Subject: Transfer system for 100 and 150 mm wafers

Hello,

Our clean-room operators move silicon wafers between open process cassettes by hand, and we lose wafers to chips and mix-ups. We need an enclosed wafer transfer system that moves a lot from one cassette to another, turns all flats to a set angle (up, down or sideways), finds empty and crossed slots, and can also sort single wafers. We would take 20 systems a year, at up to €95,000 each.

It must take our SEMI E1 cassettes: 25 slots at 4.76 mm, 143 mm long, with feet 112 mm wide (150 mm wafers) or 84 mm wide (100 mm wafers). The wafers' lowest points lie 18 and 21 mm above the cassette's base. Wafers are 0.675 and 0.525 mm thick, with main flats of 57.5 and 32.5 mm; some have second flats of 37.5 and 18 mm. No parts may be changed between sizes.

What we expect:
- a full lot aligned, mapped and moved within 60 s
- flats within ±1°, over the whole SEMI tolerance
- no contact more than 5 mm in from a wafer's edge
- if a wafer is caught as a whole lot leaves its cassette, a push on it below 25 N
- ISO class 5 air around the wafers
- nobody can reach anything that moves under power

Each system has 1,000 × 1,000 mm of floor with its doors shut. Only the operator's screen, the keyboard shelf and supply leads may overhang. Our raised floor allows 350 kg. Operators load standing, so cassettes should sit 800 to 1,050 mm up.

We supply 230 V, 50 Hz, 10 A; clean air at 5 bar; house vacuum at −0.7 bar, up to 100 l/min; and a network socket. The room is at 20–24 °C, and surfaces are wiped weekly with dilute alcohol.

Regards,
Fab equipment purchasing

---

## What 25 wafers in 60 seconds means

A 150 mm wafer weighs 27.5 g, so a lot weighs 0.7 kg, or 6.7 N. Force is not the problem. Time, cleanliness and 4.76 mm between wafers are.

Moved singly, each wafer needs a 160 mm lift, a 280 mm carry, a 160 mm descent and the way back. At 200 mm/s that is 0.8 + 1.4 + 0.8 + 1.4 = 4.4 s, or 110 s a lot. The lot must move as one, with a separate blade for sorting.

| Choice | Taken | Rival | Why the rival loses |
|---|---|---|---|
| Moving a lot | combs lift all 25 into a gripper | single-wafer arm | 110 s |
| Aligning flats | one roller under the row | one wafer at a time | 25 × 2.7 s = 67 s |
| Guarding | locked sliding window | light curtain | with 0.2 s to stop, a hand at 2,000 mm/s needs 400 mm; the first wafer is 178 mm behind the front, so the depth grows from 900 to about 1,120 mm |
| Closing the gripper | self-locking screw | air cylinder | needs a lock to hold the lot when air fails |
| Frame | bolted aluminium profile | welded steel | heavier, and needs a welding jig for 20 a year |

## One plate carries everything that must agree

Combs, cassettes and gripper must meet slot for slot. All axes are therefore mounted on one milled deck, 606 × 742 × 20 mm, and the gantry's columns are screwed to it. The frame carries the deck but is not in the loop from comb to jaw, so it can be sawn profile with ordinary tolerances.

The ports are 280 mm apart. Cassettes sit 925 mm up, with the lifters below the deck. The electrical bay lies behind a partition on the right.

## Holding a wafer upright by its rim

Each comb is 10 mm wide and follows the rim at 22°. Its slits are 0.74 mm wide with throats 3 mm deep. A 0.675 mm wafer has 0.065 mm of play over 7.3 mm of guided height, so its top leans 0.065 × 150 / 7.3 = 1.3 mm. The gripper's groove mouths accept 1.9 mm either way. A 1.5 mm groove would let the wafer lean into its neighbour.

A narrower 0.58 mm slit in the same comb takes 100 mm wafers. The cassette nest has two seats, the smaller 3 mm deeper, so both sizes present their rims at one height. The jaws close 25 mm further for the small size.

The combs raise the lot 160 mm, which puts it 26 mm above the cassette's top. The jaws carry it 35° below its widest point. Each jaw is pushed outward with 6.7 / 2 / tan 35° = 4.8 N, against a 45 N drive. The 6 × 2 mm screw locks itself at friction above about 0.13. Acetal nuts on steel can lie close to that, so the hold without current must be tested, and a finer lead taken if it creeps.

## A lifter that can push 900 N, and wafers that cannot take it

The lifter's 0.32 N m motor, 2:1 belt and 4 mm lead give about 900 N, and 2,800 N at peak torque. The combs therefore stand on a sprung shelf. Its spring has 0.9 mm wire, a 7.1 mm mean diameter and 28 coils: 0.65 N/mm, or 25 N when fitted. Shelf and combs weigh 13 N and a full lot 6.7 N, so about 5 N more pushes the shelf down. A switch opens after 1 mm, and 10 mm of give is available.

## Finding flats without looking at them

A 14 mm urethane roller rises under the row and lifts it 7 mm. One wafer turn takes 150 / 14 = 10.7 roller turns, or 2.7 s at 240 rpm.

A main flat is 5.7 mm deep and a second flat 2.4 mm. The combs wait 3.5 mm below the rims. A wafer whose main flat comes down sinks on to a comb and stops; a second flat rolls on. For 100 mm wafers the gap is 1.2 mm. A second pass catches wafers that began with the flat down, and the roller then turns all flats to the set angle. Angles from 5° to 50° off "down" are refused, because a flat would lie on one comb.

## Seven axes, one slide

Traverse, shift, hoist, two lifters, blade lift and index share one slide: milled base, size 15 rail, 12 × 4 mm ball screw and 100 W servo. Strokes, covers, brakes, end pieces and the necks of two carriages differ. Twenty systems need 140 slides, so carriages and plates are milled in useful batches. This is the main answer to the price. The hoist, lifters and blade lift have brakes.

The shift travels 125 mm between its buffers; 24 slots need 114.2 mm.

## Keeping dirt off the wafers

An H14 fan filter in the roof blows 460 m³/h through a 535 mm square face: 0.45 m/s downward. The air leaves through the deck, then the floor and the lower rear panel. Drives above the wafers are covered, and the covers of shift, hoist and gripper are under suction through 2 mm orifices.

The window slides down 625 mm behind the lower doors. Sliding up, it would rise far above the 1,800 mm roof.

## Materials and processes at 20 a year

No piece justifies a mould or a die.

| Pieces | Material | Process | What it asks of the shape |
|---|---|---|---|
| Posts, rails, window bars | 6063-T6 | sawn from bought extrusion, drilled, anodised | square ends |
| Panels, doors | DC01, 1.5 mm | laser, folded, powder coated | relieved corners |
| Deck, slides, gantry beam and arm, gripper | 6061-T6 | milled, anodised | cutter radii inside, shallow locating steps |
| Drive covers, partition | 5052-H32 | laser, some folded, anodised | flat blanks |
| Combs, jaws, blade tips | PEEK ESD | milled, slit | slits open at both ends |
| Nests, keys, cassette guides | acetal | milled | relieved seat corners |
| Blade fork | 301 spring steel, 2 mm | laser | flat; passes between wafers |
| Stage posts, roller shaft | 303 | turned | round, with flats |
| Panes | PC ESD, 5 mm | routed | plain rectangles |
| Buffers, roller sleeve | urethane | laser from sheet; sawn from tube | constant section |

Bought: motors, drives, screws, rails, bearings, sensors, pneumatics, fan filter, safety parts, hinges, screen and scanner.

## Getting it together

1. Bolt the frame with its side pane; add feet, castors and floor.
2. Build lifters, blade, aligner, cassette stages and gantry columns on the deck at the bench. Lower it in from above on four M10 eye bolts.
3. Add traverse, arm, shift, hoist and gripper.
4. Fit the partition with its electrics, then window, panels, roof and console.
5. Wire and pipe; fit the rear panels, then hang the doors.
6. Set combs and nests to one gauge, then run dummy wafers.

## Verdict against the brief

| Target | Verdict |
|---|---|
| 60 s a lot | To be tested. Transfer moves take 12 s, three wafer turns 8 s and mapping about 1.5 s, before accelerations, pauses and the aligner's strokes |
| Flats ±1° | Missed over the whole SEMI flat tolerance: estimated ±1.75°. Within a lot whose flats agree to ±0.5 mm, estimated ±0.4°, to be tested. Before release, a level bar must square the stopped flats, whatever their length, and leave the blade's path beside the roller free; both are still to be tested |
| Contact within 5 mm of the edge | Met: the combs reach 3 mm in on 150 mm wafers and about 3.5 mm on 100 mm; the jaws' grooves reach 4 mm |
| Push below 25 N as a lot leaves | To be tested. The spring allows 31 − 13 = 18 N with one wafer aboard and all 10 mm of give used; rail friction and the shelf's impact at 100 mm/s come on top, so both must be worked out and the lift slowed until the sum stays below 25 N |
| Both sizes, no parts changed | To be tested with dummies; nests, combs and jaws are shaped for both sizes |
| Slots mapped, single wafers sorted | To be tested with dummies |
| ISO class 5 | To be tested by particle count |
| Weekly wipe with dilute alcohol | To be tested on panes and urethane |
| No reach to moving parts | Not yet met: the locks are too weak and a fan is unguarded. With 0.2 s to stop, a hand needs 400 mm, and the aligner runs about 90 mm, the lifters about 200 mm behind the two front doors. Each of these therefore has a magnetic lock, which holds until the axes stand still, like the window's. It holds 250 N at 221 mm from the hinge, so the pull, at 231 mm, resists 250 × 221 / 231 = 239 N; the doors' edges leave gaps of 3 mm at most, too narrow for a finger. The window stays locked during motion; opening a door cuts the drives, so stopping time must be measured. A hard pull can beat 250 N, and a hand covers 90 mm in 0.045 s, so all three locks must first be resized to ISO 14119. The electrical bay's filter fan runs on with the bay's doors open, its blades bare: it needs a finger guard, which isn't in the model yet |
| 1,000 × 1,000 mm | Met: 900 × 900 mm over feet, isolator knob and scanner clip |
| 350 kg | To be tested: estimated 275 kg |
| Cassettes at 800–1,050 mm | Met: 925 and 922 mm |
| 230 V, 10 A | Met: 1,200 W / 230 V = 5.2 A, or 8.7 A at a power factor of 0.6 |
| Vacuum 100 l/min | To be tested: estimated 85 l/min |
| Air at 5 bar, network socket, 20–24 °C | Network met: a rear RJ45 socket leads to the computer. Air to be tested: the aligner's load against its cylinder's 100 N. The electrical bay's heat has yet to be worked out against its fan's 55 m³/h |
| €95,000 | Not costed. The common slide, profile frame, bought electrics and absence of moulds serve it |

The model still lacks the level bar for the flats and the finger guard for the bay's filter fan.

Still open:
- The aligner and blade have no sprung give. The aligner's 16 mm cylinder can push 100 N at 5 bar and the blade lift 450 N, or 1,400 N at peak torque, so a wafer caught there is at risk. Both need a sprung head with a switch, like the combs'. Whether the 25 N limit covers them too is a question to the buyer, not yet answered.

Trade-offs I accept:
- The electrical bay's doors open by hand, so its terminals are finger-safe.
- The system has many small pieces, which costs assembly time.

design.py (build123d, millimetres) builds the pieces and their assembly, and ends with product, the parts list, where each made piece names the folder of its shop programs. Its other words: bodies: what moves as one, the first standing still; joins: how the copies of a body hold; joints: a tree, each at 0 in the pose drawn; stops: copies that meet at the end of a range; couples: gears, screws, belts and cables; springs: their two ends; cables: drawn only; order: each copy with the way it comes from, and how far; show: about six seconds of the product at work; yearly: how many are made in a year; spec: the ratings, loads, sizes and flows of such a product; drives: what moves each axis; tools: tool points with their payload; harnesses: wires and cables with their ends, holds and runs, cut to length. Part 1 of 13:

FILE: design.py
"""Enclosed batch wafer transfer system for 100 and 150 mm wafers, with one input and one output port."""

import math
from collections import namedtuple
from contextlib import contextmanager

from build123d import *


X, Y, Z = Vector(1, 0, 0), Vector(0, 1, 0), Vector(0, 0, 1)
BOTH = (-1, 1)
# A pair is an extent (from, to); three pairs are a block along x, y and z of the piece's own frame.

# ---- Fits
STEP, SNUG, SLIP, LEAD_IN = 2, 0.05, 0.02, 0.5  # height of a locating edge and its play; play of a hub on its shaft; chamfer at a fit's mouth
REAM_STOCK, REAM_PAST, HEAD_UNDER = 0.1, 1.5, 0.5
BEARING_FIT, BOND_GAP = 0.005, 0.02  # a small ball bearing: interference on its shaft, k5; play for retaining compound in its seat
DOWELS = {3: 10, 4: 8, 5: 16}  # ISO 2338 m6: diameter and length. They sit in H7, captive between two blind holes

# ---- Frame: closed-face T-slot profile, 40 series, slot 8
WIDTH, DEPTH, FRAME_BOTTOM, FRAME_TOP = 880, 830, 100, 1798
CELL, CELL_R, CORE_D = 40, 2, 6.8
SLOT_W, SLOT_LIP, SLOT_ROOM, SLOT_SIDE, SLOT_DEEP = 8.2, 4.5, 20, 7.5, 12.2
MIDDLE_VOID = [(16.5, 7), (11, 7), (5.8, 12.2)]  # a quarter of it
CORE_THREAD = {"bite": 17, "wall": 18.5}  # an M6 thread in a closed face runs on into the core
MID_X, WAIST_Z = 630, 870
HALF = CELL / 2
OPENING, CONSOLE, SIDE = (CELL, MID_X - HALF), (MID_X + HALF, WIDTH - CELL), (2 * CELL, DEPTH - 2 * CELL)
LOWER, UPPER = (FRAME_BOTTOM + CELL, WAIST_Z - HALF), (WAIST_Z + HALF, FRAME_TOP - CELL)
HEADER_Z = FRAME_TOP - 2 * CELL
CONNECTOR_D, CONNECTOR_DEEP, CONNECTOR_BACK, CONNECTOR_AXIS = 20, 13, 20, 7
HAMMER_NUT, HAMMER_NECK = (16, 7.6, 4.5), 3
FOOT_PLATE, FOOT_PLATE_SCREW = ((8, 140), (8, 140), (-10, 0)), 125
FOOT_D, FOOT_PAD, FOOT_H, FOOT_STUD = 60, 4, 26, (12, 100)
FOOT_THREAD = (45, 50)  # depth of the thread in a post's core, and of its drilling
CASTOR_AT, CASTOR_PLATE, CASTOR_HOLES, CASTOR_H, CASTOR_WHEEL, CASTOR_TRAIL, CASTOR_T = 100, 60, 48, 85, (63, 25), 22, 2.5  # they swivel clear of the feet

# ---- Skin
SHEET, BEND_R, RELIEF = 1.5, 1.5, 3.5
PANEL_DEEP, DOOR_DEEP, SILL_DEEP, PANEL_GAP, DOOR_GAP = 28, 12, 14, 1, 3
DOOR_STOP = (480, 12)  # a strip that closes the sill to a box, and hangs so far below it behind the front doors
REAR_LAP, REAR_SCREWS, REAR_PULLS = 28, 0.4, 220  # the rear panels lap on the posts and come off from outside: the screws' pitch as a share of the height
PANEL_PLAY, SILL_PLAY = 0.5, 0.2  # between each side flange and its post, for bending and the panels' paint; the flange gives so far as it is screwed
FASCIA_Z = (1578, HEADER_Z - 2)
NAME_PLATE, NAME_PLATE_X = (200, 80, 2), 135
ROOF_T, INTAKE_D, VENT_SLOT, VENT_PITCH = 2, 260, (60, 8), (72, 18)  # intake and vents
REAR_VENTS, FLOOR_VENTS, FLOOR_VENT_PITCH = (5, 8), (10, 6), 72  # columns and rows
INTAKE_VENTS, INTAKE_SLOT, INTAKE_PITCH = (3, 39), 4, 6.5  # ISO 13857: a slot of 4 needs 2 to the fan's blades, and has 8
SCREW_SPREAD = 0.6  # a pair of screws along a flange, rail or duct stands this share of its length apart
PANE_T, PANE_BITE, GASKET_SQUEEZE = 5, 7, 0.2
HINGE_W, HINGE_H, HINGE_T, KNUCKLE_D, HINGE_PIN, HINGE_SCREWS = 60, 70, 2.5, 8, 4, (20, 20)
CLINCH_NUT, CLINCH_SHANK = (7.9, 2), (5.4, 0.9)  # M4, diameter and height
LOWER_HINGES, UPPER_HINGES = (270, 720), (1015, 1630)
DOOR_SWING, CONSOLE_DOOR_SWING = 175, 125  # until the hinge closes; until the door meets the folded tray
CATCH, STRIKE, STRIKE_UP, STRIKE_SINK = ((-15, 15), (0, 22), (-30, -8.5)), (26, 14, 7), 17, (11.5, 4.5)
WELD_STUD, STUD_FLANGE, NUTS = (4, 6), (5.5, 0.8), {3: (5.5, 2.4), 4: (7, 3.2)}  # ISO 13918 PT: thread and length, flange; ISO 4032: flats and height
FRONT_CATCH, SIDE_CATCH, CATCH_GRIP = 110, 47, 15  # distances from the doors' joint; what the catch's screw clamps
DOOR_LOCK, DOOR_LOCK_AT, DOOR_LOCK_SCREWS = ((-30, 30), (0, 26), (-40, -13.5)), 63, 48  # a front door's magnet, under its pull; distance from the doors' joint
ARMATURE, ARMATURE_UP = (60, 18, 12), 15.5  # it fills the room between the door's sheet and the magnet
# Snap-in units: rim width, height and thickness; cut-out width and height; depth
INSERTS = {"Front pull": (86, 56, 2, 76, 46, 13), "Side pull": (34, 98, 2, 28, 92, 13), "Pressure display": (52, 58, 3, 45, 45, 35),
           "Filter display": (48, 58, 6, 42, 45, 35), "USB socket": (14, 22, 2, 12, 19, 22), "LAN socket": (24, 28, 2, 18, 22, 28), "Filter fan": (148.5, 148.5, 16, 124, 124, 75)}
FRONT_PULL, SIDE_PULL_OFF, SIDE_PULL_Z = (53, 189), 41, (500, 1322)
FRONT_POCKET, SIDE_POCKET, POCKET_WALL = (54, 30, 11.5), (24, 86, 11), 1.5
DISPLAY_X, DISPLAY_Z, DISPLAY_FIELD, DISPLAY_SCREEN = (176, 505), 1612, (36, 44), ((-11, 11), (-7, 17))
DISPLAY_KEY, DISPLAY_KEYS = 6, [(x, -15) for x in (-10, 0, 10)]
DISPLAY_AIR, DISPLAY_LEADS, DISPLAY_BEHIND = -14, 6, 20  # the air port in its back, which passes the cut-out; the terminals in its top
PARTITION, PARTITION_T, PARTITION_SCREWS, PARTITION_SEAL = ((CELL + 1, DEPTH - CELL - 1), (FRAME_BOTTOM + 3, FRAME_TOP - 2)), 5, (200, 940, 1680), 3

# ---- Sliding window
WINDOW_X, WINDOW_Y, WINDOW_Z, WINDOW_TRAVEL = (42, 608), 26, (893, 1573), 625
SASH, SASH_GROOVE, SASH_BITE, SASH_SCREW = (25, 20), (7, 6.5), 5, 11
HANDLE_L, HANDLE_D, HANDLE_FEET, HANDLE_OFF = 156, 12, 132, 30
GUIDE_D, GUIDE_IN, GUIDE_Y, GUIDE_SEAT, GUIDE_TOP = 12, 18, 60, 12, 1576
BUSH, BUSH_Z = (21, 57), -1.5  # long linear ball bush for a 12 mm rod
SLIDER_Z, SLIDER_BOSS, SLIDER_FOOT, SLIDER_SCREWS = 1523, ((-14, 14), (-19, 15), (-30, 37)), ((-14, 14), (-24, -19), (-52, 52)), 45
ROD_HOLDER, HOLDER_SCREW, HOLDER_GRIP, ROD_BUFFER = ((-12, 12), (0, 40)), 31, 20, (26, 3)
HOLDER_X = {"Left rod holder": (-GUIDE_IN, 12), "Right rod holder": (-12, GUIDE_IN)}
DRAG_SCREW, DRAG_TIP, DRAG_Z = (5, 8), (2.5, 2.5, 1.2), 32  # thread and length; the tip's diameter, length and reach
BALANCER, BALANCER_Z, WIRE_EYE = (44, 24), 1650, (8, 1, 3, 16)  # the eye's diameter and thickness, its barrel's diameter and reach
SHIELD, SHIELD_X, SHIELD_Y, SHIELD_Z, SHIELD_STAND = (25, 5), (53, 616), 110, (15, 695), ((-5, 5), (-26, 48), (0, 90))  # an angle: leg and wall
SHIELD_STAND_SCREWS, SHIELD_SCREWS = (-11, 33), [(-15, 40), (-15, 78)]
LOCK, LOCK_Z, LOCK_SCREWS, LOCK_SOCKET, TARGET, TARGET_SCREWS = ((-20, 20), (8, 50), (0, 26)), 1580, (18, 44), 22, ((0, 12), (-8, 12.5)), (24, 3)
LOCK_HANGER = ((-15, 15), (-STEP, 10), (LOCK_Z + LOCK[2][1] - HEADER_Z, 36))
SASH_GUIDE, SASH_GUIDE_W, SASH_GUIDE_X, SASH_GUIDE_SCREW = [(-9, 38), (-9, 0), (-5, -12), (30, -12), (30, 38)], 30, 300, 11  # from the deck's front edge

# ---- Operator's console
MONITOR, MONITOR_BACK, MONITOR_BEZEL, MONITOR_YAW = (370, 330, 20), (280, 230, 26), 16, 8
MONITOR_RIM = (6, 8)  # the bezel's depth, and how far the case falls away behind it
MONITOR_BAY = ((-130, -65), (-150, 50), (0, 24))  # the recess for its plugs
MONITOR_SOCKETS = {"C13": -110, "HDMI": -80}
MONITOR_KEY, MONITOR_KEYS = (12, 4, 0.6), [(86 + 18 * k, 7) for k in range(5)]  # from the middle of its lower edge
VESA, VESA_PLATE = 100, (120, 3)  # VESA MIS-D 100, M4
SWIVEL, KNUCKLE, WAVE_WASHER = (852, -24, 1565), (26, 22, 30), (16, 8.4, 0.5)
SWIVEL_SHELF, SWIVEL_BACK = ((-14, 16), (-14, 24), (-16, -1)), ((-14, 16), (16, 24), (-70, -1))
SWIVEL_SCREWS, KNUCKLE_SCREWS = (-60, -38), (16, 18)
TRAY_PIVOT, TRAY_LEAN, TRAY_T = (759, -20, 927), 15, 5
TRAY_X, TRAY_UP, TRAY_TONGUE, TRAY_HEEL = (-93, 267), (24, 212), (-84, 72), -14
KEYBOARD_HOLE, KEYBOARD_HOLES = 3.6, [(x, z) for x in (-68, 238) for z in (42, 197)]
TRAY_BAR, TRAY_SCREWS = ((-86, 86), (-14, 6), (-17, 22)), [(x, z) for x in (-66, -6, 54) for z in (-8, 12)]
PIVOT_BLOCK, PIVOT_OFF, PIVOT_PIN, PIVOT_SCREW, PIVOT_SINK = ((-11, 11), (-13, 20), (-39, 16)), 98, (8, 40), -20, 10
CLAMP_JOURNAL, JOURNAL_FLAT, SHAFT_FLAT = (14, 23), (27, 35), 0.5
PIVOT_CHAMFER, STOP_CAP = 1.5, ((-11, 11), (-11, 20), (0.2, 4))
STOP_BAR, STOP_SCREW = ((-22, 11), (8, 20), (TRAY_BAR[1][1] - PIVOT_BLOCK[2][1], 4)), (-4, 14)  # it lies in a rebate of its block
LEVER_L, LEVER_STUD, LEVER_NECK, LEVER_HUB = 58, 12, 7, 22
LEVER_FREE, LEVER_TURN, MONITOR_SWING = 60, 135, (-27, 69)  # the lever turns until it meets the tray, the monitor until it meets panel or post
SCANNER_AT, SCANNER_TILT = (722, -6, 1322), 17
SCANNER_ROWS = [(-84, 25, 22), (-68, 29, 26), (-35, 30, 28), (-5, 29, 28), (12, 31, 28), (38, 41, 29), (62, 43, 24)]  # along, width, thickness
SCANNER_R, SCANNER_WINDOW, SCANNER_BOOT = 4, (28, 8, 3), (10, 6, 48)
TRIGGER, TRIGGER_AT, SCANNER_LAMP = (30, 8, 2), -22, (3, 2)  # the key's length, width and height, and its place; the lamp's diameter and place
CLIP_W, CLIP_H, CLIP_T, CLIP_MOUTH = 30, 18, 6, 18
EMO_AT, EMO_GUARD, EMO_HOLE = (803, 1096), (58, 22), 22.3
EMO_HEAD, EMO_CONTACTS, EMO_TRAVEL = (40, (18, 30)), ((-7.5, 7.5), (-7.5, 7.5), (-47, -20)), 5
GROMMETS, GROMMET = ((715, 985), (775, 1460), (815, 1460)), 30  # for the scanner and the monitor
SCANNER_CORD, SCANNER_TIE = [(760, -14, 1120), (757, -12, 1040), (735, -8, 1012), (700, -14, 1130), (664, -20, 1150), (622, -18, 1085), (675, -17, 995)], (712, 0, 1070)
USB_X, USB_Z, BUZZER_AT, BUZZER_SCREWS = (795, 813), 1372, (791, 1333), 20
BUZZER = ((-15, 15), (-12, 12), (-14, 0))
TOWER_AT, TOWER_FOOT, TOWER_POLE, TOWER_D, TOWER_TIER, TOWER_SCREWS = (815, 68), (60, 30), (24, 110), 40, 40, 46

# ---- Wafers and cassettes: SEMI M1 wafer 150, SEMI E1 open cassette of 25 slots
WAFER_D, WAFER_T, WAFER_FLAT, SLOTS, PITCH, FIRST_SLOT = 150, 0.675, 57.5, 25, 4.76, 14.53
GROOVE, FLARE = (1.5, 4.5, 4), 60  # bottom, mouth, depth; the mouth's angle
SLIT, SMALL_SLIT, EDGE_ZONE = 0.74, 0.58, 3  # saws of 0.029 and 0.023 inch, for 150 and 100 mm wafers; the rim that bears no devices and may be touched
CASSETTE_GROOVE = (1.5, 4.2, 4)
SLOT_Y = [(k - (SLOTS - 1) / 2) * PITCH for k in range(SLOTS)]
CASSETTE_L, CASSETTE_AXIS, CASSETTE_WALL = 143, 93, 4
CASSETTE_SIDE = [(50, 0), (56, 0), (56, 37), (80, 61), (80, 147), (88, 147), (88, 152), (72, 152), (72, 64.5), (50, 42.5)]
CASSETTE_END, H_BAR = [(54, 40), (76, 62), (76, 150)], (70, 90)

# ---- Deck and ports
PORT_X, PORT_Y, SEAT_Z = (195, 475), 235, 925
DECK_X, DECK_Y, DECK_Z, DECK_T = (41, 647), (46, 788), 865, 20
DECK_OPENING, DECK_VENTS = ((-38, 38), (-150, 105)), (100, 12)
DECK_SCREWS = (100, 335, 560)  # along each bearer
DECK_VENTS_AT = [(x, y) for x in (185, 335, 485) for y in (700, 730)] + [(x, y) for x in (410, 540) for y in (420, 470, 520)]
EYE_BOLTS, CABLE_WAY = [(140, 66), (530, 66), (110, 720), (570, 720)], 14  # M10 through, with room to turn DIN 580 eyes, which come out once the deck is in
STAGE_Z, STAGE, STAGE_WEB, STAGE_RIB = 918, ((-110, 110), (-140, 140), (-20, 0)), 8, 22
STAGE_OPENING, POST_D, POST_AT = ((-34.5, 34.5), (-110, 110)), 14, (99, 118)
POST_H, POST_STUD, POST_RELIEF, POST_SPIGOT, POST_FLATS = STAGE_Z + STAGE[2][0] - DECK_Z, (6, 10), (4.6, 2), (10, 2.5), (12, (6, 16))
NEST, NEST_150, NEST_100, NEST_SCREWS = ((-68, 68), (-120, 120), (0, 10)), (112.6, 143.4, 3), (84.6, 143.4, 6), (52, 100)
NEST_SLOT, NEST_GRIP, NEST_WASHER = 3, 4.2, (9, 4.3, 0.8)  # a nest slides along the row on two dowels, and is set to its combs with a gauge
NEST_DOWELS, NEST_LEAD_IN, CORNER_RELIEF, SEAT_Y = [(62, -60), (62, 60)], (0.6, 2), 7, SLOT_Y[0] - FIRST_SLOT + CASSETTE_L / 2
NEST_GUIDE_H, SIDE_GUIDE, END_GUIDE, END_GUIDE_T = 19, (20, 46), (36, 56), 11  # the guides' slopes bring a cassette in from 6 aside
FRONT_GUIDE_H, FRONT_GUIDE_SCREWS, LOADING_LIFT = 47, 10, 45  # the front guides hold a cassette back until its wafers are 10 over the key
KEY_X, KEY_EAR, KEY_SCREWS = (25, 33), (23.5, -74), (-96, -82)  # it stands under the H-bar, and in the way of the closed end
KEY = [(-102, 10), (-76, 10), (-76, 35), (-66, 50), (-66, 59), (-82, 59), (-102, 26)]
PRESENCE, PRESENCE_FOOT, PRESENCE_SCREWS, PRESENCE_AT = ((-6, 6), (-8, 8), (0, 26)), (34, 4), 26, (-77, -62)
SIZE_SENSOR, SIZE_SENSOR_AT, SIZE_SENSOR_WAY = (4, (-20, 3)), (-39, -55), (-52, -60)  # M4 barrel under the foot of a 100 mm cassette
WAFER_BEAM_Y, WAFER_BEAM_Z, WAFER_SENSOR_H, LENS_D = 130, 33, 40, 8  # the beam runs under the cassette's ends, through the foot of every slot

# ---- The ball-screw slide of all seven axes: x from the screw's shoulder, z from the base's back
BASE_W, BASE_H, CHANNEL_W, CHANNEL_FLOOR, RAIL_EDGE = 60, 24, 35, 12, 2
SCREW_Z, SCREW_D, LEAD, SCREW_SPARE = 46, 12, 4, 100
JOURNAL, DRIVE_END, FREE_END = (10, 36), (8, 15), (8, 10)  # ends for BK10 and BF10 supports
FREE_BEARING, CIRCLIP = (22, 7), (7.6, 0.8, 1.5, 3.2)  # DIN 471 8 x 0.8: groove, thickness, width, lugs
NUT_D, NUT_L, NUT_FLANGE, NUT_FLATS, NUT_PCD = 24, 30, (40, 10), 30, 32
RAIL_W, RAIL_H, RAIL_WAIST, RAIL_PITCH, RAIL_SINK, RAIL_SPARE = 15, 10, 12.6, 40, 4.5, 70  # miniature profile rail 15
BLOCK, BLOCK_HOLES, BLOCK_THREAD, BLOCK_GRIP = ((-29.4, 29.4), (-16, 16), (4, 16)), 25, {"bite": 3.5, "wall": 4}, 26.5
SUPPORT_AXIS, SUPPORT_EARS, SUPPORT_TOP, SUPPORT_HOLES = 22, 32.5, (34, 39), 46
FIXED_SUPPORT, FIXED_SUPPORT_SCREWS, FREE_SUPPORT_W = (-27, -2), (-21, -8), 20
THRUST_PAIR, THRUST_SPACER, THRUST_COVER = (26, (-24, -8)), (17, 34), (32, 5)  # two angular contact ball bearings 7000; their spacers and lock nut; the cover over the outer rings
CARRIAGE_X, CARRIAGE_W, CARRIAGE_Z, EAR_IN, TABLE_Z = (-48, 25.5), 58, (28, 64), 19, 72
TABLE_HOLES = [(x, y) for x in (-38, 12) for y in (-24, 24)]
NEAR_END, BUFFER, MAGNET, MAGNET_AT = 62, (24, 18, 6), (6, 3), (-13, 36)
FAR_BUFFER = (33, 23)  # it lies wholly on the floating support's face, outside the bearing's bore
SENSOR, SENSOR_Z, SENSOR_SLOT, SENSOR_REACH = ((-5, 23), (-6, 6), (0, 4.5)), 18, 5, 6  # a switch slides on its screw; it operates so far before the magnet's middle
LIMIT_AT, REST, HOME_AT = 1.5, 4, 15  # from the buffers: where the limits are set to trip, the nearest place of work or rest, and the home switch's middle
NECK, LIP_Z, LIP_EDGE, SLOT_PAST = (21.5, 60.5), 63, 22.5, 6  # over the wafers the ears are necked, and a lip of each side cover runs in the neck
ELBOW, ELBOW_AXIS, ORIFICE = (10, 12, 20), 11, 2  # a suction fitting's flats, barrel and reach; the hole behind it, which meters 25 to 30 l/min
SUCTION_AT = {"Shift": (8, BASE_W / 2, 17), "Hoist": (60, 12.5, 0)}
PLATE_SCREWS, TOP_COVER_SCREWS, SIDE_COVER_SCREWS, SIDE_COVER_SCREW_Z, GUARD_SCREW_Z = 24, 50, (-50, -25), 7, 15  # a side cover's: from the thread's two ends
INLINE_START, FOLDED_START, BASE_PAST, MOTOR_PLATE_T, END_PLATE_T, WALL_H = -76, -27, 16, 10, 8, 66
SERVO_SQ, SERVO_L, SERVO_BRAKE, SERVO_PCD, SERVO_PILOT, SERVO_SHAFT, SERVO_FLANGE = 40, 82, 35, 46, 30, (8, 25), 5
SERVO_SOCKET = (SERVO_SQ / 2 + 6, 0, -70)
SERVO_TORQUE, SERVO_PEAK, SERVO_RPM = 0.32, 1.0, 3000
COUPLING = (25, 32, 11)
BELT_CENTRES, BELT_TAKE_UP = 66.8, 4  # HTD 3M, 225 long, on 20 and 40 teeth
BELT_PLATE, BELT_PLATE_BORE, NUT_PLATE, GUARD_DEEP = ((-END_PLATE_T, 0), (-30, 92), (0, 76)), 48, (42, 26, 5), 34
# Pulleys: teeth, outside diameter, width, bore, hub
PULLEYS = {"Screw pulley": (40, 37.4, 11, 8, 20), "Motor pulley": (20, 18.3, 11, 8, 16), "Roller pulley": (30, 18.6, 7, 5, 14)}
PULLEY_HUB, MOTOR_FLAT = 6, 5  # the flat on a motor's shaft begins so far from its flange
STROKES = {"Traverse": 290, "Shift": 125, "Hoist": 100, "Lifter": 240, "Blade": 240, "Index": 145}
COVERED, BRAKED = ("Traverse", "Shift", "Hoist"), ("Hoist", "Lifter", "Blade")
OVER_WAFERS = {"Shift": "floor", "Hoist": "front"}  # and their covers that carry no switches
BASE_SCREWS = {"Traverse": (30, 170, 310), "Shift": (20, 150), "Hoist": (-62, -36), "Lifter": (32, 310), "Blade": (150, 270), "Index": (30, 140)}
BASE_DOWELS = {"Shift": (-36, 130), "Index": (-50, 120)}

# ---- Lifters, blade, mapper and aligner: x and y from the port's middle
LIFT_Z, LIFT_FACE, LIFT_COLUMN = 478, -50, ((-20, 0), (-35, 35), (-345, STEP))
YOKE_Z, YOKE_LIP, YOKE_KNEE, YOKE_LEG, YOKE_FOOT = (-48, 22), (17, 0), (-56, -45), (8, 20), (54, (-144, -128))  # the leg passes the belt guard
SHELF = ((13, 82), (-31, 29), (-30, -18))  # its front stands 1 proud of the yoke, for the jam switch
GIVE, GIVE_RAIL, GIVE_RAIL_Z, JAM_AT = 10, 80, -87, 1  # a jam pushes the shelf down its own rail; its switch opens after 1, and the axis stands 1.5 later
KEEL_X, KEEL_END, KEEL_GRIP = (YOKE_LEG[1] + BLOCK[2][1], 50), YOKE_FOOT[1][1] + GIVE, 8.5
GIVE_SPRING, PRELOAD_SCREW = (0.9, 8, 28, 88, 50), (10, 10)  # wire, outside, coils, free and fitted length: 25 N, for 13 N of combs and 6.7 N of wafers
COMB_X, COMB_Z, COMB_W, COMB_L, COMB_BASE, COMB_SLOPE = 28, 895, 10, 124, 14, 22  # the slits follow the rim: a wafer's top strays 1.3, of the 2 that it may
COMB_CROWN, SMALL_WAFER_ANGLE = -0.5, 31  # inward of the crown a narrower slit falls more steeply, for a 100 mm wafer
STEM_T, STEM_W, STEM_HEAD, COMB_SCREWS, STEM_SCREWS, STEM_DOWELS = 8, 50, 16, 45, 24, 40
COMB_PLAY, COMB_SLOT, COMB_SLOTS = 0.6, 2, 70  # each comb is set to the gauge, by 0.5 either way along its row, on two dowels in slots
BLADE_Y, BLADE_REACH, TIP_X, TIP_Z, TIP, TIP_BASE, TIP_SLOPE = 58, 130, 15.5, 904.5, ((-6, 5.5), (-2, 2)), 16, 12  # a tip stands 1.7 proud of its wafer, 2.4 from the next
FORK_T, FORK_BRIDGE, FORK_FOOT, TIP_SOCKET, TIP_PIN, TIP_MOUTH, TIP_CHAMFER = 2, 90, -9, -6, -11, 3.6, 0.7
BLADE_ARM = ((-10, 10), (-13, 22))
INDEX_X, INDEX_Y, INDEX_TABLE, PLATE_T = 76, 279, (-47, 22), 12
MAPPER, MAPPER_BEHIND, MAPPER_Z, MAPPER_ARM, LEAD_GROOVE = ((-5.4, 5.4), (-15.5, 15.5), (0, 20)), 22, 880, (6.5, -38, 8), (9, 9.5)
ROLLER_Z, ROLLER_D, ROLLER_CORE, ROLLER_L, ALIGNER_LIFT = 912, 14, 8, 124, 31
COMB_GAP = 3.5  # the combs stand so far under 150 mm wafers on the roller: between the depths of the two flats, 2.4 and 5.7. For 100 mm wafers it is 1.2
ROLLER_BEARING, CRADLE_T, CRADLE_ENDS = (5, 11, 5), 16, (64, 72)  # bearing 685
CRADLE = [(-109, -54), (-87, -54), (-87, -28), (64, -28), (64, -13), (-64, -13), (-64, 8), (-72, 8), (-72, -13), (-100, -13), (-100, -38), (-109, -38)]
CRADLE_SCREWS, STAND_FACE, STAND = [(-4, -17), (4, -24)], -108, (48, 32, 5, 6)  # the stand's width, depth, wall and foot
ROLLER_ENDS, ROLLER_COLLAR, ROLLER_SHOULDER = (STAND_FACE + 2, CRADLE_ENDS[1] + 1), 6.5, CRADLE_ENDS[1] - ROLLER_BEARING[2]
ROLLER_BELT, ROLLER_TAKE_UP, STEPPER_11 = 70, 2, (28, 32, 23, 22)  # GT2, 200 long; NEMA 11: side, length, holes, pilot
CYLINDER, CYLINDER_TOP, CYLINDER_PORTS, CYLINDER_HANGER = ((-24, 42), (-16, 16), (-85, -10)), -130, (30, 10), ((42, 54), (-18, 18))
CYLINDER_SCREWS, CYLINDER_HANGER_SCREWS, STAND_SCREWS, CRADLE_FOOT_SCREWS = (20, 50), 20, (37, -10), (9, -46)
PISTON, PISTON_ROD, PISTON_GUIDES, PISTON_PLATE = (16, (-62, -54)), 8, (30, 75), (48, 8)  # the guide rods' distance and length
LIFT_COLUMN_SCREWS, INDEX_TABLE_SCREWS, MAPPER_SCREWS, FORK_SCREWS, BLADE_COLUMN = 44, (-14, 0, 14), 24, (-1, 14), (155, 30)  # the column's length at the slide and at the table

# ---- Gantry: x from the gripper's middle, y from the ports' middle, z from the traverse screw
GRIPPER_X, GANTRY_Z, BEAM_Y, TRAVERSE_X0, OVERRUN = 421, 1500, 572, 225, 5
BEAM, BEAM_LAND, BEAM_LEDGE, BEAM_SCREWS, OUTRIGGER_Z = ((45, 645), (0, 20), (-115, 30)), (150, 605), 20, (-103, -45), -90
GANTRY_COLUMN_X, GANTRY_COLUMN_Y, COLUMN_CAP = (65, 625), BEAM_Y + BEAM[1][1] + CELL, (4, 10, 6.9)  # the cap's thickness, and the length and diameter of its pegs
SADDLE_X, SADDLE_TOP, OUTRIGGER_W = (CARRIAGE_X[0], 22), 50, 36
ARM_X, ARM = (74, 94), [(-176, -30), (135, -30), (253, -105), (253, 30), (-176, 30)]
ARM_DOWELS, ARM_SCREWS = (-68, -12), (-88, -40, 8)
SHIFT_Y0, HOIST_AT = 74, (-78, -109, -117)
HANGER_PLATE, HANGER_BACK, COLUMN_PLATE = ((-8, 2), (-130, -51), (-30, 30)), ((-79, -7), (-63, -51), (-105, 30)), ((-88, -78), (-139, -51), (-105, -32))
HANGER_SCREWS, COLUMN_PLATE_SCREWS = (-12, 12), (-95, -68, -42)
HOOD_X, HOOD_Z, HOOD_DEEP, HOOD_SCREWS = (-23, 97), (-36, 65), 30, 36  # it passes 7.5 behind the window's lock and 8 under it

# ---- Gripper: from the middle of the batch that it holds
HAND_OVER, HOISTED = 160, 40
SPINE, SPINE_T = [(-139, 26), (-75, 26), (-75, 87), (-31, 87), (-31, 160), (-75, 160), (-139, 98)], 12
BRIDGE, BRIDGE_END, JAW_RAIL_Z, JAW_RAIL_L = ((-136, 136), (-32, -22), (82.5, 169.5)), ((-4, 4), (-22, 38), (82.5, 169.5)), 106, 254
JAW_BLOCK_X, JAW_TRAVEL, JAW_L, JAW_BOTTOM, CRADLE_ANGLE = 68, 25, 132, 75.5, 35
JAW_ARM, JAW_ARM_T, JAW_HANGER_X = [(50, 160), (50, 88), (97, 88), (97, 120), (86, 160)], 12, (85, 97)
JAW_HANGER_NECK, JAW_HANGER_SCREWS, JAW_BUFFER, JAW_BUFFER_AT = (96, 114), (100.5, 109.5), (10, 6), (-1, 110)
JAW_HANGER = [(4, JAW_HANGER_NECK[1]), (4, JAW_HANGER_NECK[0]), (43.5, JAW_HANGER_NECK[0]), (43.5, 78), (-6, 20), (-6, -58), (6, -58), (6, 14), (52.5, 68), (52.5, JAW_HANGER_NECK[1])]
JAW_HANGER_R, SHUTTER, SHUTTER_SCREW = 4.5, ((-62, 45), (80, 122)), 85  # on each hanger, over its slot in the cover
COVER_PLAY, GRIPPER_SUCTION = 0.1, (20, BRIDGE[1][0], 91)  # the cover's legs close on the bridge and its ends
SPINE_TAB, SPINE_GRIP = (-95, -8), 4.5  # the tab carries the batch sensor
BATCH_SENSOR, BATCH_SENSOR_Z, BATCH_SENSOR_SCREWS = ((0, 10.8), (-20, 0), (-15.5, 15.5)), 9, (-6, 24)  # it looks along the row at the wafers' backs
JAW_SENSOR, JAW_SENSOR_SCREWS, JAW_SENSOR_LEAD = ((-36, 36), (-5, 5), (0, 11)), 62, -22
JAW_Z, JAW_BACK, JAW_RELIEF, CRADLE_RUN = (-58, 8), 87, (78, -16), (2.5, 13)  # the cradle's face ends clear of the combs, with either size of wafer
JAW_SCREW, JAW_SCREW_AT, JAW_LEAD, JAW_NUT = (6, 210), (12, 144), 2, ((-10, 10), (-6, 6), (-15, 15))
STEPPER_17 = (42, 34, 31, 22)  # NEMA 17: side, length, holes, pilot
ROTOR = (16, (-24, -8))  # of either stepper
SPINE_SCREWS, BRIDGE_END_SCREWS, GRIPPER_COVER_SCREWS, JAW_SCREWS = (92, 124, 150), (96, 150), (130, 160), (-51, -38)  # heights
JAW_LUG_T, JAW_LUG_SCREWS, JAW_NUT_SCREWS = 7, 24, 20
JAW_SOCKET, JAW_CABLE_WAY = (-STEPPER_17[0] / 2, 0, -5), (27, 9)  # a slot that the JST XH 8 plug passes
JAW_CABLE_WAY_AT = (STEPPER_17[1] / 2 + JAW_SOCKET[2], BRIDGE[1][1], JAW_SCREW_AT[1])

# ---- Services
FFU, FFU_AT, FFU_SCREWS, FFU_TAP = (575, 575, 150), (335, 415), 550, (156, -95)  # the tap gives the pressure over the filter
DRIVE, DRIVE_AT, DRIVE_PITCH = (40, 150, 130), (220, 1355), 60
BUS_SOCKETS, BUS_BOW = 20, (48, 28)  # either side of the middle of a drive's front; how far a patch cable stands out, and its bend
DIN_RAIL_H, DIN_RAILS = 7.5, {"Long DIN rail": ((400, 650), 500), "Short DIN rail": ((510, 990), 280)}  # EN 60715, 35 wide: height; place and length
# On the rails: rail, place along it, width, height, depth
DIN_UNITS = {"Off contactor": (0, 641, 18, 85, 64), "Main breaker": (0, 612, 36, 85, 64), "Mains filter": (0, 570, 45, 100, 60), "Mains terminals": (0, 470, 140, 50, 42), "Contactor": (0, 365, 45, 80, 85),
             "Power supply": (0, 300, 63, 125, 114), "Fuse terminals": (0, 210, 100, 70, 60), "Safety relay": (1, 435, 90, 100, 115), "Motion controller": (1, 565, 130, 100, 90)}
MODULE_W, POLE_W, DIN_NOSE, WALL_TAB = 22.5, 18, 45, (12, 3)  # DIN 43880; the length and thickness of a unit's fixing tabs
COMPUTER_CASE, COMPUTER_AT = (260, 200, 80), (275, 275)
UTILITY_U, ISOLATOR_Z, LAN_Z, AIR_Z, GLAND_Z, FAN_Z = 135, 740, 490, 315, 220, 1600
ISOLATOR, ISOLATOR_POLES, ISOLATOR_INLET, ISOLATOR_WAY = ((-24, 24), (-28, 28), (-60, 0)), {"earth": 16, "out": -16}, -40, 745

# ---- Air: on the partition, x along it, y up, z out of it
AIR_OFF, FITTING = 25, (10, 12)  # the line's distance from the partition; diameter and length of a push-in fitting that is part of a unit
SERVICE_U, SERVICE_X, SERVICE_BODY, SERVICE_PITCH, SERVICE_SCREWS, SERVICE_TAP = 610, (-61, 47), (28, 40), 54, 48, -54  # G1/8
SERVICE_KNOB, SERVICE_BOWL, SERVICE_GAUGE, SERVICE_BORE = (29, 68), (34, 78), (40, 22), 4
MANIFOLD, MANIFOLD_U, MANIFOLD_SCREWS = ((-21, 21), (-30, 30), (0, 32)), 463, [(-15, 24), (15, -24)]
# A valve's ports by their numbers in ISO 11727: 1 supply, 2 and 4 outlets, 3 and 5 exhausts
VALVE_PORTS, PORT_D, PORT_THREAD, OUTLET_Z = {1: (0, 0), 2: (6.5, -8), 3: (0, -16), 4: (-6.5, 8), 5: (0, 16)}, 2.5, (5, 6), 14
OUTLETS = (4, 2)  # for the cylinder's rise and its return
VALVE, VALVE_PILOT, VALVE_COIL, VALVE_SCREWS, SPOOL = ((-9, 9), (-29, 29), (0, 19)), 10, 22, [(-6, -24.5), (6, 24.5)], (6, 3.5)
PUSH_IN = {4: (10, 14.5, 2.2, 15), 6: (12, 16.5, 2.5, 17)}  # M5, by tube: flats, height of the body and of the collar, the tube's depth
VACUUM_Z, VACUUM_INLET, VACUUM_BEND = 390, (27, 30, 20, 10), (-20, 10, 80)  # for the house vacuum: flats, head, shank, tube; where the hoses turn up
VACUUM_PORTS = [place.position + Z * VACUUM_INLET[1] for place in PolarLocations(6.5, 3, 90)]
PORT_STUD, THROTTLE = 4, (8, 14, 20)  # thread length; an exhaust throttle's flats, height, and height over its needle

# ---- Interface board. Plugs: place along the lower (-1) or upper edge, and nets from pin 1
BOARD, BOARD_AT, BOARD_HOLES, BOARD_STANDOFF = (180, 100, 1.6), (250, 990), (120, 56), 20
STEPPER_LEADS = ("A1", "A2", "B1", "B2")
BOARD_PLUGS = {"supply": (-68, -1, ["+24V", "GND"]), "bus": (-46, -1, ["BUS_A", "BUS_B", "GND"]), "valve": (-32, -1, ["+24VM", "VALVE"]), "output wafers": (-18, -1, ["+24VF", "GND", "OUTPUT_EMPTY"]),
               "tower": (0, -1, ["+24VF", "GREEN", "AMBER", "RED"]), "buzzer": (22, -1, ["+24VF", "BUZZER"]),
               "Pressure display": (44, -1, ["+24VF", "GND", "AIR_OK"]), "Filter display": (66, -1, ["+24VF", "GND", "FILTER_OK"]),
               "jaws": (-60, 1, [*("JAW_" + lead for lead in STEPPER_LEADS), "+5V", "GND", "JAW_ENC_A", "JAW_ENC_B"]), "roller": (-19, 1, ["ROLLER_" + lead for lead in STEPPER_LEADS]),
               "jaw position": (-36, 1, ["+24VF", "GND", "JAW_POSITION"]), "mapper": (-2, 1, ["+24VF", "GND", "MAPPER"]),
               "input cassette": (13, 1, ["+24VF", "GND", "INPUT_SEATED"]), "input size": (28, 1, ["+24VF", "GND", "INPUT_SMALL"]),
               "output cassette": (43, 1, ["+24VF", "GND", "OUTPUT_SEATED"]), "output size": (58, 1, ["+24VF", "GND", "OUTPUT_SMALL"]),
               "aligner": (75, 1, ["+24VF", "GND", "ALIGNER_DOWN", "ALIGNER_UP"]), "motor supply": (-84, 1, ["+24VM", "+24VF"])}

# ---- Wiring
DUCT, DUCT_WALL, DUCT_SLOT, DUCT_PITCH, DUCT_GAP = (60, 80), 2, 10, 25, 30  # width and height; the gap where fingers are broken out
DUCT_BEAD, COVER_JOINT = (0.6, 2), 855
RISERS = {"Front duct": (110, (150, 1720)), "Rear duct": (690, (450, 1720))}
RUNGS = {"Computer duct": 490, "Supply duct": 815, "Axis duct": 1160, "Top duct": 1540}
MAINS_LANE, CONTROL_LANE, CABLE_LANE = 16, 36, 60  # heights in the ducts
UNTIED_RISE = 250  # single wires that climb further in a riser are tied from corner to corner
SIDE_BY_SIDE, DUCT_BEND, BREAKOUT, JUMPER = (-5, 0, 10, -10, 5), 36, 15, (14, 58)  # a jumper's second socket over the first, and the height of its bow
# The mains terminals: the first and last block of each entry, below and above. Both ends of a block carry one net.
# L bus 1, 5; N bus 2, 6; L on 9, 13, 17; N on 10, 14, 18, each net on a bridge of its own; earth blocks, on the rail, 3, 11, 15 and 20 to 40
TERMINAL_PITCH, TERMINAL_BLOCKS = 3.5, 40
TERMINAL_PLAN = ({"supply": (1, 3), "off contactor": (5, 6), "contactor": (13, 14), "rear post": (20, 20), "frame": (24, 24), "partition": (28, 28), "filter earth": (32, 32)},
                 {"monitor": (1, 3), "filter": (5, 6), "filter fan": (9, 11), "fan filter unit": (13, 15), "switched": (17, 18), "front post": (20, 20),
                  **{f"drive {k + 1}": (22 + 2 * k, 22 + 2 * k) for k in range(7)}, "deck": (37, 37), "isolator": (40, 40)})
# Terminals and sockets of the units in the bay: their places along the lower face, and along the upper
PORTS = {"Mains terminals": [{name: (sum(blocks) - TERMINAL_BLOCKS - 1) / 2 * TERMINAL_PITCH for name, blocks in row.items()} for row in TERMINAL_PLAN],
         "Main breaker": ({"out": 0}, {"in": 0}), "Mains filter": ({"in": 0}, {"out": 0}), "Contactor": ({"in": 10}, {"coil": -10, "out": 10}), "Power supply": ({"out": -20, "in": 0}, {}),
         "Off contactor": ({"in": 0}, {"coil": 0, "out": 0}),
         "Fuse terminals": ({"in": 0}, {"computer": -42, "drives 1": -25, "drives 2": -8, "board": 8, "relay": 25, "controller": 42}),
         "Safety relay": ({"supply": -38, "contactor": -18, "front doors": 1, "lower doors": 18, "upper doors": 35},
                          {"stop button": -37, "window": -18, "torque off 1": -3, "torque off 2": 6, "off contactor": 15, "motor supply": 24, "controller": 37}),
         "Motion controller": ({"supply": -50, "serial": -20, "computer": 30}, {"relay": -35, "batch": -15, "input lifter": 5, "output lifter": 25}),
         "Computer": ({}, {"supply": -115, "scanner": -75, "USB 2": -45, "USB 1": -15, "monitor": 25, "controller": 65, "factory": 100}),
         "Servo drive": ({"sensors": -12.5, "motor": 7, "earth": 12}, {"logic": -8, "logic onward": -8, "mains": 8, "mains onward": 8})}
# Grommets in the partition: place, hole
WAYS_THROUGH = {"deck": ((690, 826), 40), "deck front": ((110, 770), 40), "gantry": ((690, 1386), 40), "traverse": ((582, 1540), 40), "fan filter": ((380, 1700), 25), "fascia": ((110, 1700), 25), "front doors": ((110, 180), 25)}
TIE_MOUNT, TIE_SLOT, TIE_BRIDGE, RING_T = (19, 5), (6, 3), 12, 1
TIE_SADDLE, TIE_SADDLE_BASE, TIE_SADDLE_SLOT, TOOTHED_WASHER = (11, 16, 6), 1.5, (3.3, 4.8), (10, 5.3, 0.6)
CORD_CLIP_W, CORD_CLIP_T, CORD_CLIP_OFF = 10, 1.2, 11  # a P-clip's width and thickness, and its stud's distance from the cord
# Tie mounts, by their places along what carries them; on a slide's base from the screw's shoulder
FASCIA_TIES, FASCIA_TIE_Z, SILL_TIES, SIDE_RAIL_TIES = (250, 395, 540), 1685, (330, 520), (130, 320)
CORD_CLIPS, FFU_TIES = [(795, 400), (795, 570)], (480, 620)
BEARER_TIES, DECK_TIES, BEAM_TIES, ARM_TIES, MAPPER_TIES = (565, 490, 405, 320, 190), (560, 410, 265), (200, 340, 470, 605), (160, 60), (-140, -115)
FLANK_TIES = {"input lifter": (170, 320), "output lifter": (170, 320), "index": (120, -20), "blade lift": (200, 0)}
COVER_TIE, COVER_TIE_TURN, CLINCH_M3 = (28, 70), 20, (6.3, 1.5, 4.2)  # from the gripper's middle, 168 from the lug's tie and turned to ease both bends; its clinch nut's diameter, height and shank
LIFTER_WAY = [(-110, 340), (-110, 420), (-90, 560)]  # under the deck, x from the port: tie, splice, tie
JAM_TIES, JAM_LEAD = (8, -82), (45, -37, -42)  # along the lifter's base and down the combs' shelf; the lead's bend, from the yoke
JAM_LOOP = (585, [(40, -38, -265), (-9, 0, -325), (-58, 36, -265)])  # it hangs under the belt guard
EARTH_SCREWS = {"partition": (738, 670), "frame": (720, WAIST_Z + 14), "deck": (600, 665), "filter earth": (582, 628), "rear post": (DEPTH - 74, 610), "front post": (74, 760)}
PANEL_EARTHS, PANEL_EARTH_X, PANEL_EARTH_RISE = {"Utility panel": 750, "Fan panel": 1000, "Control panel": 1160}, 820, 60  # heights of the tabs
STRAP_L, STRAP_RISE, STRAP_SCREW, STRAP_TAB = 175, 170, 34, 28  # a door's earth strap: free length; height between its ends; the screw's depth in the doorway; the tab's distance from the hinge
EARTH_TAB, EARTH_TAB_W = [(-10, 0), (-3, 0), (0, 3), (8, 3), (8, 3.8), (-0.3, 3.8), (-3.3, 0.8), (-10, 0.8)], 6.3  # DIN 46244
MONITOR_WAYS, MONITOR_TIE_Z = {"C13": 1640, "HDMI": 1660}, 1570  # heights at which its cables leave the duct and are tied
PANEL_WAY, TOWER_WAY, RAIL_TIE_OFF, RAIL_SADDLE_OFF = 65, 1680, 10, 14  # y of the wires behind the control panel, height of the tower's; a mount or saddle on a rail lies so far beside the slot
# Where a cable hangs free: its length if it crosses a joint, and the points that it is led through
BOWS = {"aligner": (190, [(135, 108, 810), (115, 85, 785)]), "wafer sensor": (None, [(475, 105, 840), (505, 90, 798)]), "index": (830, [(155, 525, 335), (160, 625, 345), (170, 685, 600), (195, 690, 800)]),
        "blade motor": (None, [(72, 454, 360), (72, 466, 425), (112, 478, 462)]), "mapper": (136, [(178, 412, 824), (158, 448, 818)]),
        "fascia": (None, [(580, 45, 1692), (605, 95, 1700)]), "carrier": (None, [(483, 667, 1545), (500, 626, 1561)]), "arm": (None, [(498, 480, 1564)]),
        "over shift": (None, [(520, 225, 1552), (473, 170, 1552), (424, 225, 1552)]), "shift": (365, [(305, 355, 1544), (372, 402, 1544), (440, 372, 1544)]),
        "hoist sensors": (None, [(305, 170, 1508), (286, 205, 1543)]), "jaw cable": (None, [(286, 205, 1534), (306, 192, 1490)]), "hoist": (335, [(490, 193, 1452), (555, 193, 1385)]),
        "hoist hose": (None, [(312, 140, 1505), (288, 195, 1545)]), "batch sensor": (None, [(440, 138, 1316), (462, 180, 1322)]), "display": (None, [(166, 74, 1640), (200, 40, 1680)]),
        "jaw motor": (None, [(433, 200, 1362), (448, 174, 1340)]), "jaw sensor": (None, [(466, 173, 1350), (468, 180, 1326)]), "cord": (None, [(752, 778, 258), (785, 800, 335)])}
# Drag chain of the traverse: width and height inside and outside, bend radius, pitch, straight links; x of its fixed and its moving end
CHAIN_INSIDE, CHAIN_LINK, CHAIN_R, CHAIN_PITCH, CHAIN_STRAIGHT, CHAIN_ENDS, CHAIN_Y = (37, 18), (48, 23), 75, 31, 5, (329, 415), 683
CHAIN_BRACKET, CHAIN_WEB, CHAIN_PLAY, CHAIN_SCREWS, CHAIN_TIE = (24, 70), 2, 1, 60, 28
TROUGH, TROUGH_DEEP, TROUGH_SCREWS, TROUGH_TIES = ((95, 595), (592, 722)), 30, (400, 21), (575, 470, CHAIN_ENDS[0] + CHAIN_TIE)
TROUGH_Z = GANTRY_Z + SADDLE_TOP - CHAIN_WEB - CHAIN_PLAY - CHAIN_LINK[1] - 2 * CHAIN_R
CARRIER = [(-35, 0), (25, 0), (25, 20), (2, 98), (-35, 98), (-51, 130), (-51, 233), (-102, 233), (-102, 130), (-70, 60)]
CARRIER_SCREWS, CARRIER_TIE = 30, (-15, 87)
LUG, LUG_SCREWS, LUG_TIE, BRACKET_T = [(-4, 0), (28, 0), (28, 20), (4, 90), (-74, 90), (-74, 66), (-4, 50)], (10, 22), (-61, 78), 3
# Plugs: width and height of the socket's mouth, its depth, and how far the plug stands out
PLUGS = {"M17 9": (15, 15, 10, 52), "M12 8": (11, 11, 9, 40), "M8 4": (8, 8, 7, 30), "M5 3": (5, 5, 5, 24), "JST XH 8": (22.6, 6, 5.5, 2.5), "Mini-Fit 2x5": (22.7, 10, 9, 11), "Mini-Fit 2x2": (10, 10, 9, 11), "Micro-Fit 2x3": (10.5, 7.5, 6, 8), "RJ45": (12, 8.5, 13, 22), "HDMI": (14, 5, 9, 30),
         "USB-A": (12.6, 5.2, 12, 24), "C13": (24.5, 16.5, 17, 44), "ferrule": (2.6, 2.6, 8, 5)}
ANGLED_PLUG, ROUND_PLUGS = (34, 10.5), ("M17 9", "M12 8", "M8 4", "M5 3")

# ---- Screws: pitch, clearance hole, cap head, counterbore, key (ISO 4762), button head and its height (ISO 7380)
# Set screws, and the screws of the axes, the window and the tray, go in with a low-outgassing thread lock
METRIC = {2.5: (0.45, 2.9, 4.5, 5.5, 2, 4.7, 1.3), 3: (0.5, 3.4, 5.5, 6.5, 2.5, 5.7, 1.65), 4: (0.7, 4.5, 7, 8, 3, 7.6, 2.2), 5: (0.8, 5.5, 8.5, 9.5, 4, 9.5, 2.75),
          6: (1, 6.6, 10, 11, 5, 10.5, 3.3), 8: (1.25, 9, 13, 14.5, 6, 14, 4.4), 10: (1.5, 11, 16, 18, 8, 17.5, 5.5), 12: (1.75, 13, 18, 20, 10, 21, 6.6)}
LENGTHS = (5, 6, 8, 10, 12, 16, 20, 25, 30, 35, 40, 45, 50, 55, 60)


# ======== Features, for use inside BuildPart

def span(extent):
    return extent[1] - extent[0]


def mid(extent):
    return (extent[0] + extent[1]) / 2


def about(size):
    return (-size / 2, size / 2)

def eased(extent, at=0):
    """The room that locates a piece of that extent."""
    return (at + extent[0] - SNUG / 2, at + extent[1] + SNUG / 2)


def frame(origin, z=Z, x=None):
    return Location(Plane(origin, x_dir=x, z_dir=z))


def block(xs, ys, zs, mode=Mode.ADD, r=0):
    """A block; r rounds its edges along z."""
    with BuildSketch(Plane.XY.offset(zs[0]), mode=Mode.PRIVATE) as outline:
        with Locations((mid(xs), mid(ys))):
            RectangleRounded(span(xs), span(ys), r) if r else Rectangle(span(xs), span(ys))
    extrude(outline.sketch, span(zs), mode=mode)


def rod(d, start, way, length, mode=Mode.ADD):
    with Locations(frame(start, way)):
        Cylinder(d / 2, length, align=(Align.CENTER, Align.CENTER, Align.MIN), mode=mode)


def hexagon(flats, zs, mode=Mode.ADD):
    with BuildSketch(Plane.XY.offset(zs[0]), mode=Mode.PRIVATE) as outline:
        RegularPolygon(flats / 2, 6, major_radius=False)
    extrude(outline.sketch, span(zs), mode=mode)


def prism(way, points, extent, mode=Mode.ADD, inside_r=0):
    """An outline in (y, z), (x, z) or (x, y), extruded along X, Y or Z; inside_r is what a cutter leaves in its inside corners."""
    plane = Plane.YZ if way == X else Plane.XZ if way == Y else Plane.XY
    corners = list(zip(points[-1:] + points, points, points[1:] + points[:1]))
    sense = sum(a[0] * b[1] - a[1] * b[0] for a, b, _ in corners)
    hollow = [b for a, b, c in corners if ((b[0] - a[0]) * (c[1] - b[1]) - (b[1] - a[1]) * (c[0] - b[0])) * sense < 0]
    with BuildSketch(Plane(way * extent[0], plane.x_dir, plane.z_dir), mode=Mode.PRIVATE) as outline:
        Polygon(*(points if sense > 0 else points[::-1]), align=None)
        if inside_r:
            fillet([v for v in outline.vertices() if any(math.dist((v.X, v.Y), p) < 0.01 for p in hollow)], inside_r)
    extrude(outline.sketch, span(extent), dir=way, mode=mode)


def channel(plane, width, deep, length, t=SHEET):
    """Sheet folded to a U: its outer face on z = 0, its legs toward -z."""
    with BuildSketch(plane, mode=Mode.PRIVATE) as section:
        with Locations((0, -deep)):
            RectangleRounded(width, 2 * deep, BEND_R + t)
            RectangleRounded(width - 2 * t, 2 * (deep - t), BEND_R, mode=Mode.SUBTRACT)
            Rectangle(width, deep, align=(Align.CENTER, Align.MAX), mode=Mode.SUBTRACT)
    extrude(section.sketch, length / 2, both=True)


def flare(wide):
    """How deep a groove's mouth is, from the point of its flanks to that width."""
    return wide / 2 / math.tan(math.radians(FLARE / 2))


def grooves(start, end, places=SLOT_Y, form=GROOVE):
    """Y-shaped wafer grooves whose bottoms run from start to end in (x, z), and which open to the left of that way."""
    bottom, mouth, deep = form
    a, b = Vector(start[0], 0, start[1]), Vector(end[0], 0, end[1])
    along, half = (b - a).normalized(), [(bottom / 2, 0), (bottom / 2, deep - flare(mouth - bottom)), (mouth / 2, deep), (mouth / 2, 2 * deep)]
    with BuildSketch(Plane(a, x_dir=Y, z_dir=along), mode=Mode.PRIVATE) as section:
        with Locations([(y, 0) for y in places]):
            Polygon(*half, *[(-y, h) for y, h in half[::-1]], align=None)
    extrude(section.sketch, (b - a).length, dir=along, mode=Mode.SUBTRACT)


def rim_line(xs, slope, inside=0):
    """Points (x, z) on the line that touches a wafer's rim at the origin, at that slope, or lies so far inside it."""
    return [(x, x * math.tan(math.radians(slope)) + inside / math.cos(math.radians(slope))) for x in xs]


def slit_depth(mouth):
    return EDGE_ZONE + flare(mouth - SLIT)


def slit_bar(xs, ys, base, slope, mouth, places):
    """A bar whose top follows the wafers' rim. Its sawn slits are only as deep as the edge zone, and flare from there."""
    prism(Y, [(xs[1], -base), (xs[0], -base), *rim_line(xs, slope, slit_depth(mouth))], ys)
    grooves(*rim_line([2 * x for x in xs], slope), places, (SLIT, mouth, slit_depth(mouth)))


def slots(plane, places, wide, travel, deep):
    """Slotted holes along the plane's x."""
    with BuildSketch(plane, mode=Mode.PRIVATE) as outline:
        with Locations(places):
            SlotCenterToCenter(travel, wide)
    extrude(outline.sketch, -deep, mode=Mode.SUBTRACT)


def row_slots(places, wide, travel, zs):
    """Slotted holes at places in (x, y), which lie along the row of wafers."""
    slots(Plane((0, 0, zs[1]), Y, Z), [(y, -x) for x, y in places], wide, travel, span(zs))


def shaft_flat(d, zs, turn=0):
    """The flat for a set screw, on a shaft along z."""
    with Locations(Rot(0, 0, turn) * Pos(d - SHAFT_FLAT, 0, mid(zs))):
        Box(d, d, span(zs), mode=Mode.SUBTRACT)


def recess(xs, ys, zs):
    """A seat for square corners, which are relieved for the cutter."""
    block(xs, ys, zs, Mode.SUBTRACT)
    for x, y in square(span(xs) - 2, span(ys) - 2):
        rod(CORNER_RELIEF, (mid(xs) + x, mid(ys) + y, zs[0]), Z, span(zs), Mode.SUBTRACT)


def tangent(angle, runs, axis_z=0, inside=0):
    """Points (x, z) along the line that touches the wafer's edge so many degrees below its widest point, or lies so far inside it."""
    c, s, r = math.cos(math.radians(angle)), math.sin(math.radians(angle)), WAFER_D / 2 - inside
    return [(r * c + run * s, axis_z - r * s + run * c) for run in runs]


def square(side, other=None):
    return [(i * side / 2, j * (other or side) / 2) for i in BOTH for j in BOTH]


def lead_in(d, plane):
    return Solid.make_cone(d / 2 + LEAD_IN, d / 2, LEAD_IN, plane)


def seat(d, mouth, way, depth):
    """A bored fit with its lead-in."""
    rod(d, mouth, way, depth, Mode.SUBTRACT)
    add(lead_in(d, Plane(mouth, z_dir=way)), mode=Mode.SUBTRACT)


def drill(piece):
    """The piece's hole series: clearance holes, counterbores, seats, passages, reamed fits and threads, each shared with the piece that it is fastened to."""
    cutters = []
    for hole in HOLES.get(piece, {}).values():
        plane = Plane(hole.at, z_dir=hole.along)
        cutters.append((hole.kind == "counterbore", Solid.make_cylinder(hole.d / 2, hole.depth, plane)))
        if hole.core_depth > hole.depth:
            cutters.append((1, Solid.make_cylinder((hole.d - (REAM_STOCK if hole.kind == "fit" else METRIC[hole.d][0])) / 2, hole.core_depth, plane)))
        if hole.kind == "fit":
            cutters.append((2, lead_in(hole.d, plane)))
    for turn in range(3):
        if tools := [tool for when, tool in cutters if when == turn]:
            add(tools, mode=Mode.SUBTRACT)


# ======== Layout: where each copy sits, what fastens it, and in which order it goes in

Bore = namedtuple("Bore", "kind d at along depth core_depth")
Slide = namedtuple("Slide", "base motor sensors")
PLACE, COPIES, HOLES, CUTOUTS, SOCKETS, STANDARD, AXES, JAM_SWITCHES = {}, {}, {}, {}, {}, {}, {}, {}
BODIES, JOINS, JOINTS, STOPS, COUPLES, DRIVES, SPRINGS = {"frame": []}, [], [], [], [], [], []
STEPS = [[]]
HERE = Location()


def point(place, p):
    return (place * Pos(Vector(p))).position


def heading(place, way):
    return point(place, way) - place.position


def listed(vector):
    return [round(v, 4) + 0.0 for v in vector]


def piece_of(copy):
    return copy.rpartition("-")[0]


def body_of(copy):
    return next(body for body, members in BODIES.items() if copy in members)


def new(piece, place, body="frame"):
    copy = f"{piece}-{len(COPIES.setdefault(piece, [])) + 1}"
    COPIES[piece].append(copy)
    BODIES.setdefault(body, []).append(copy)
    PLACE[copy] = place
    return copy


def step(copies, way=None, travel=60, **more):
    STEPS[-1].append({"put": list(copies), **({"from": listed(way), "travel": travel} if way is not None and STEPS[-1] else {}), **more})
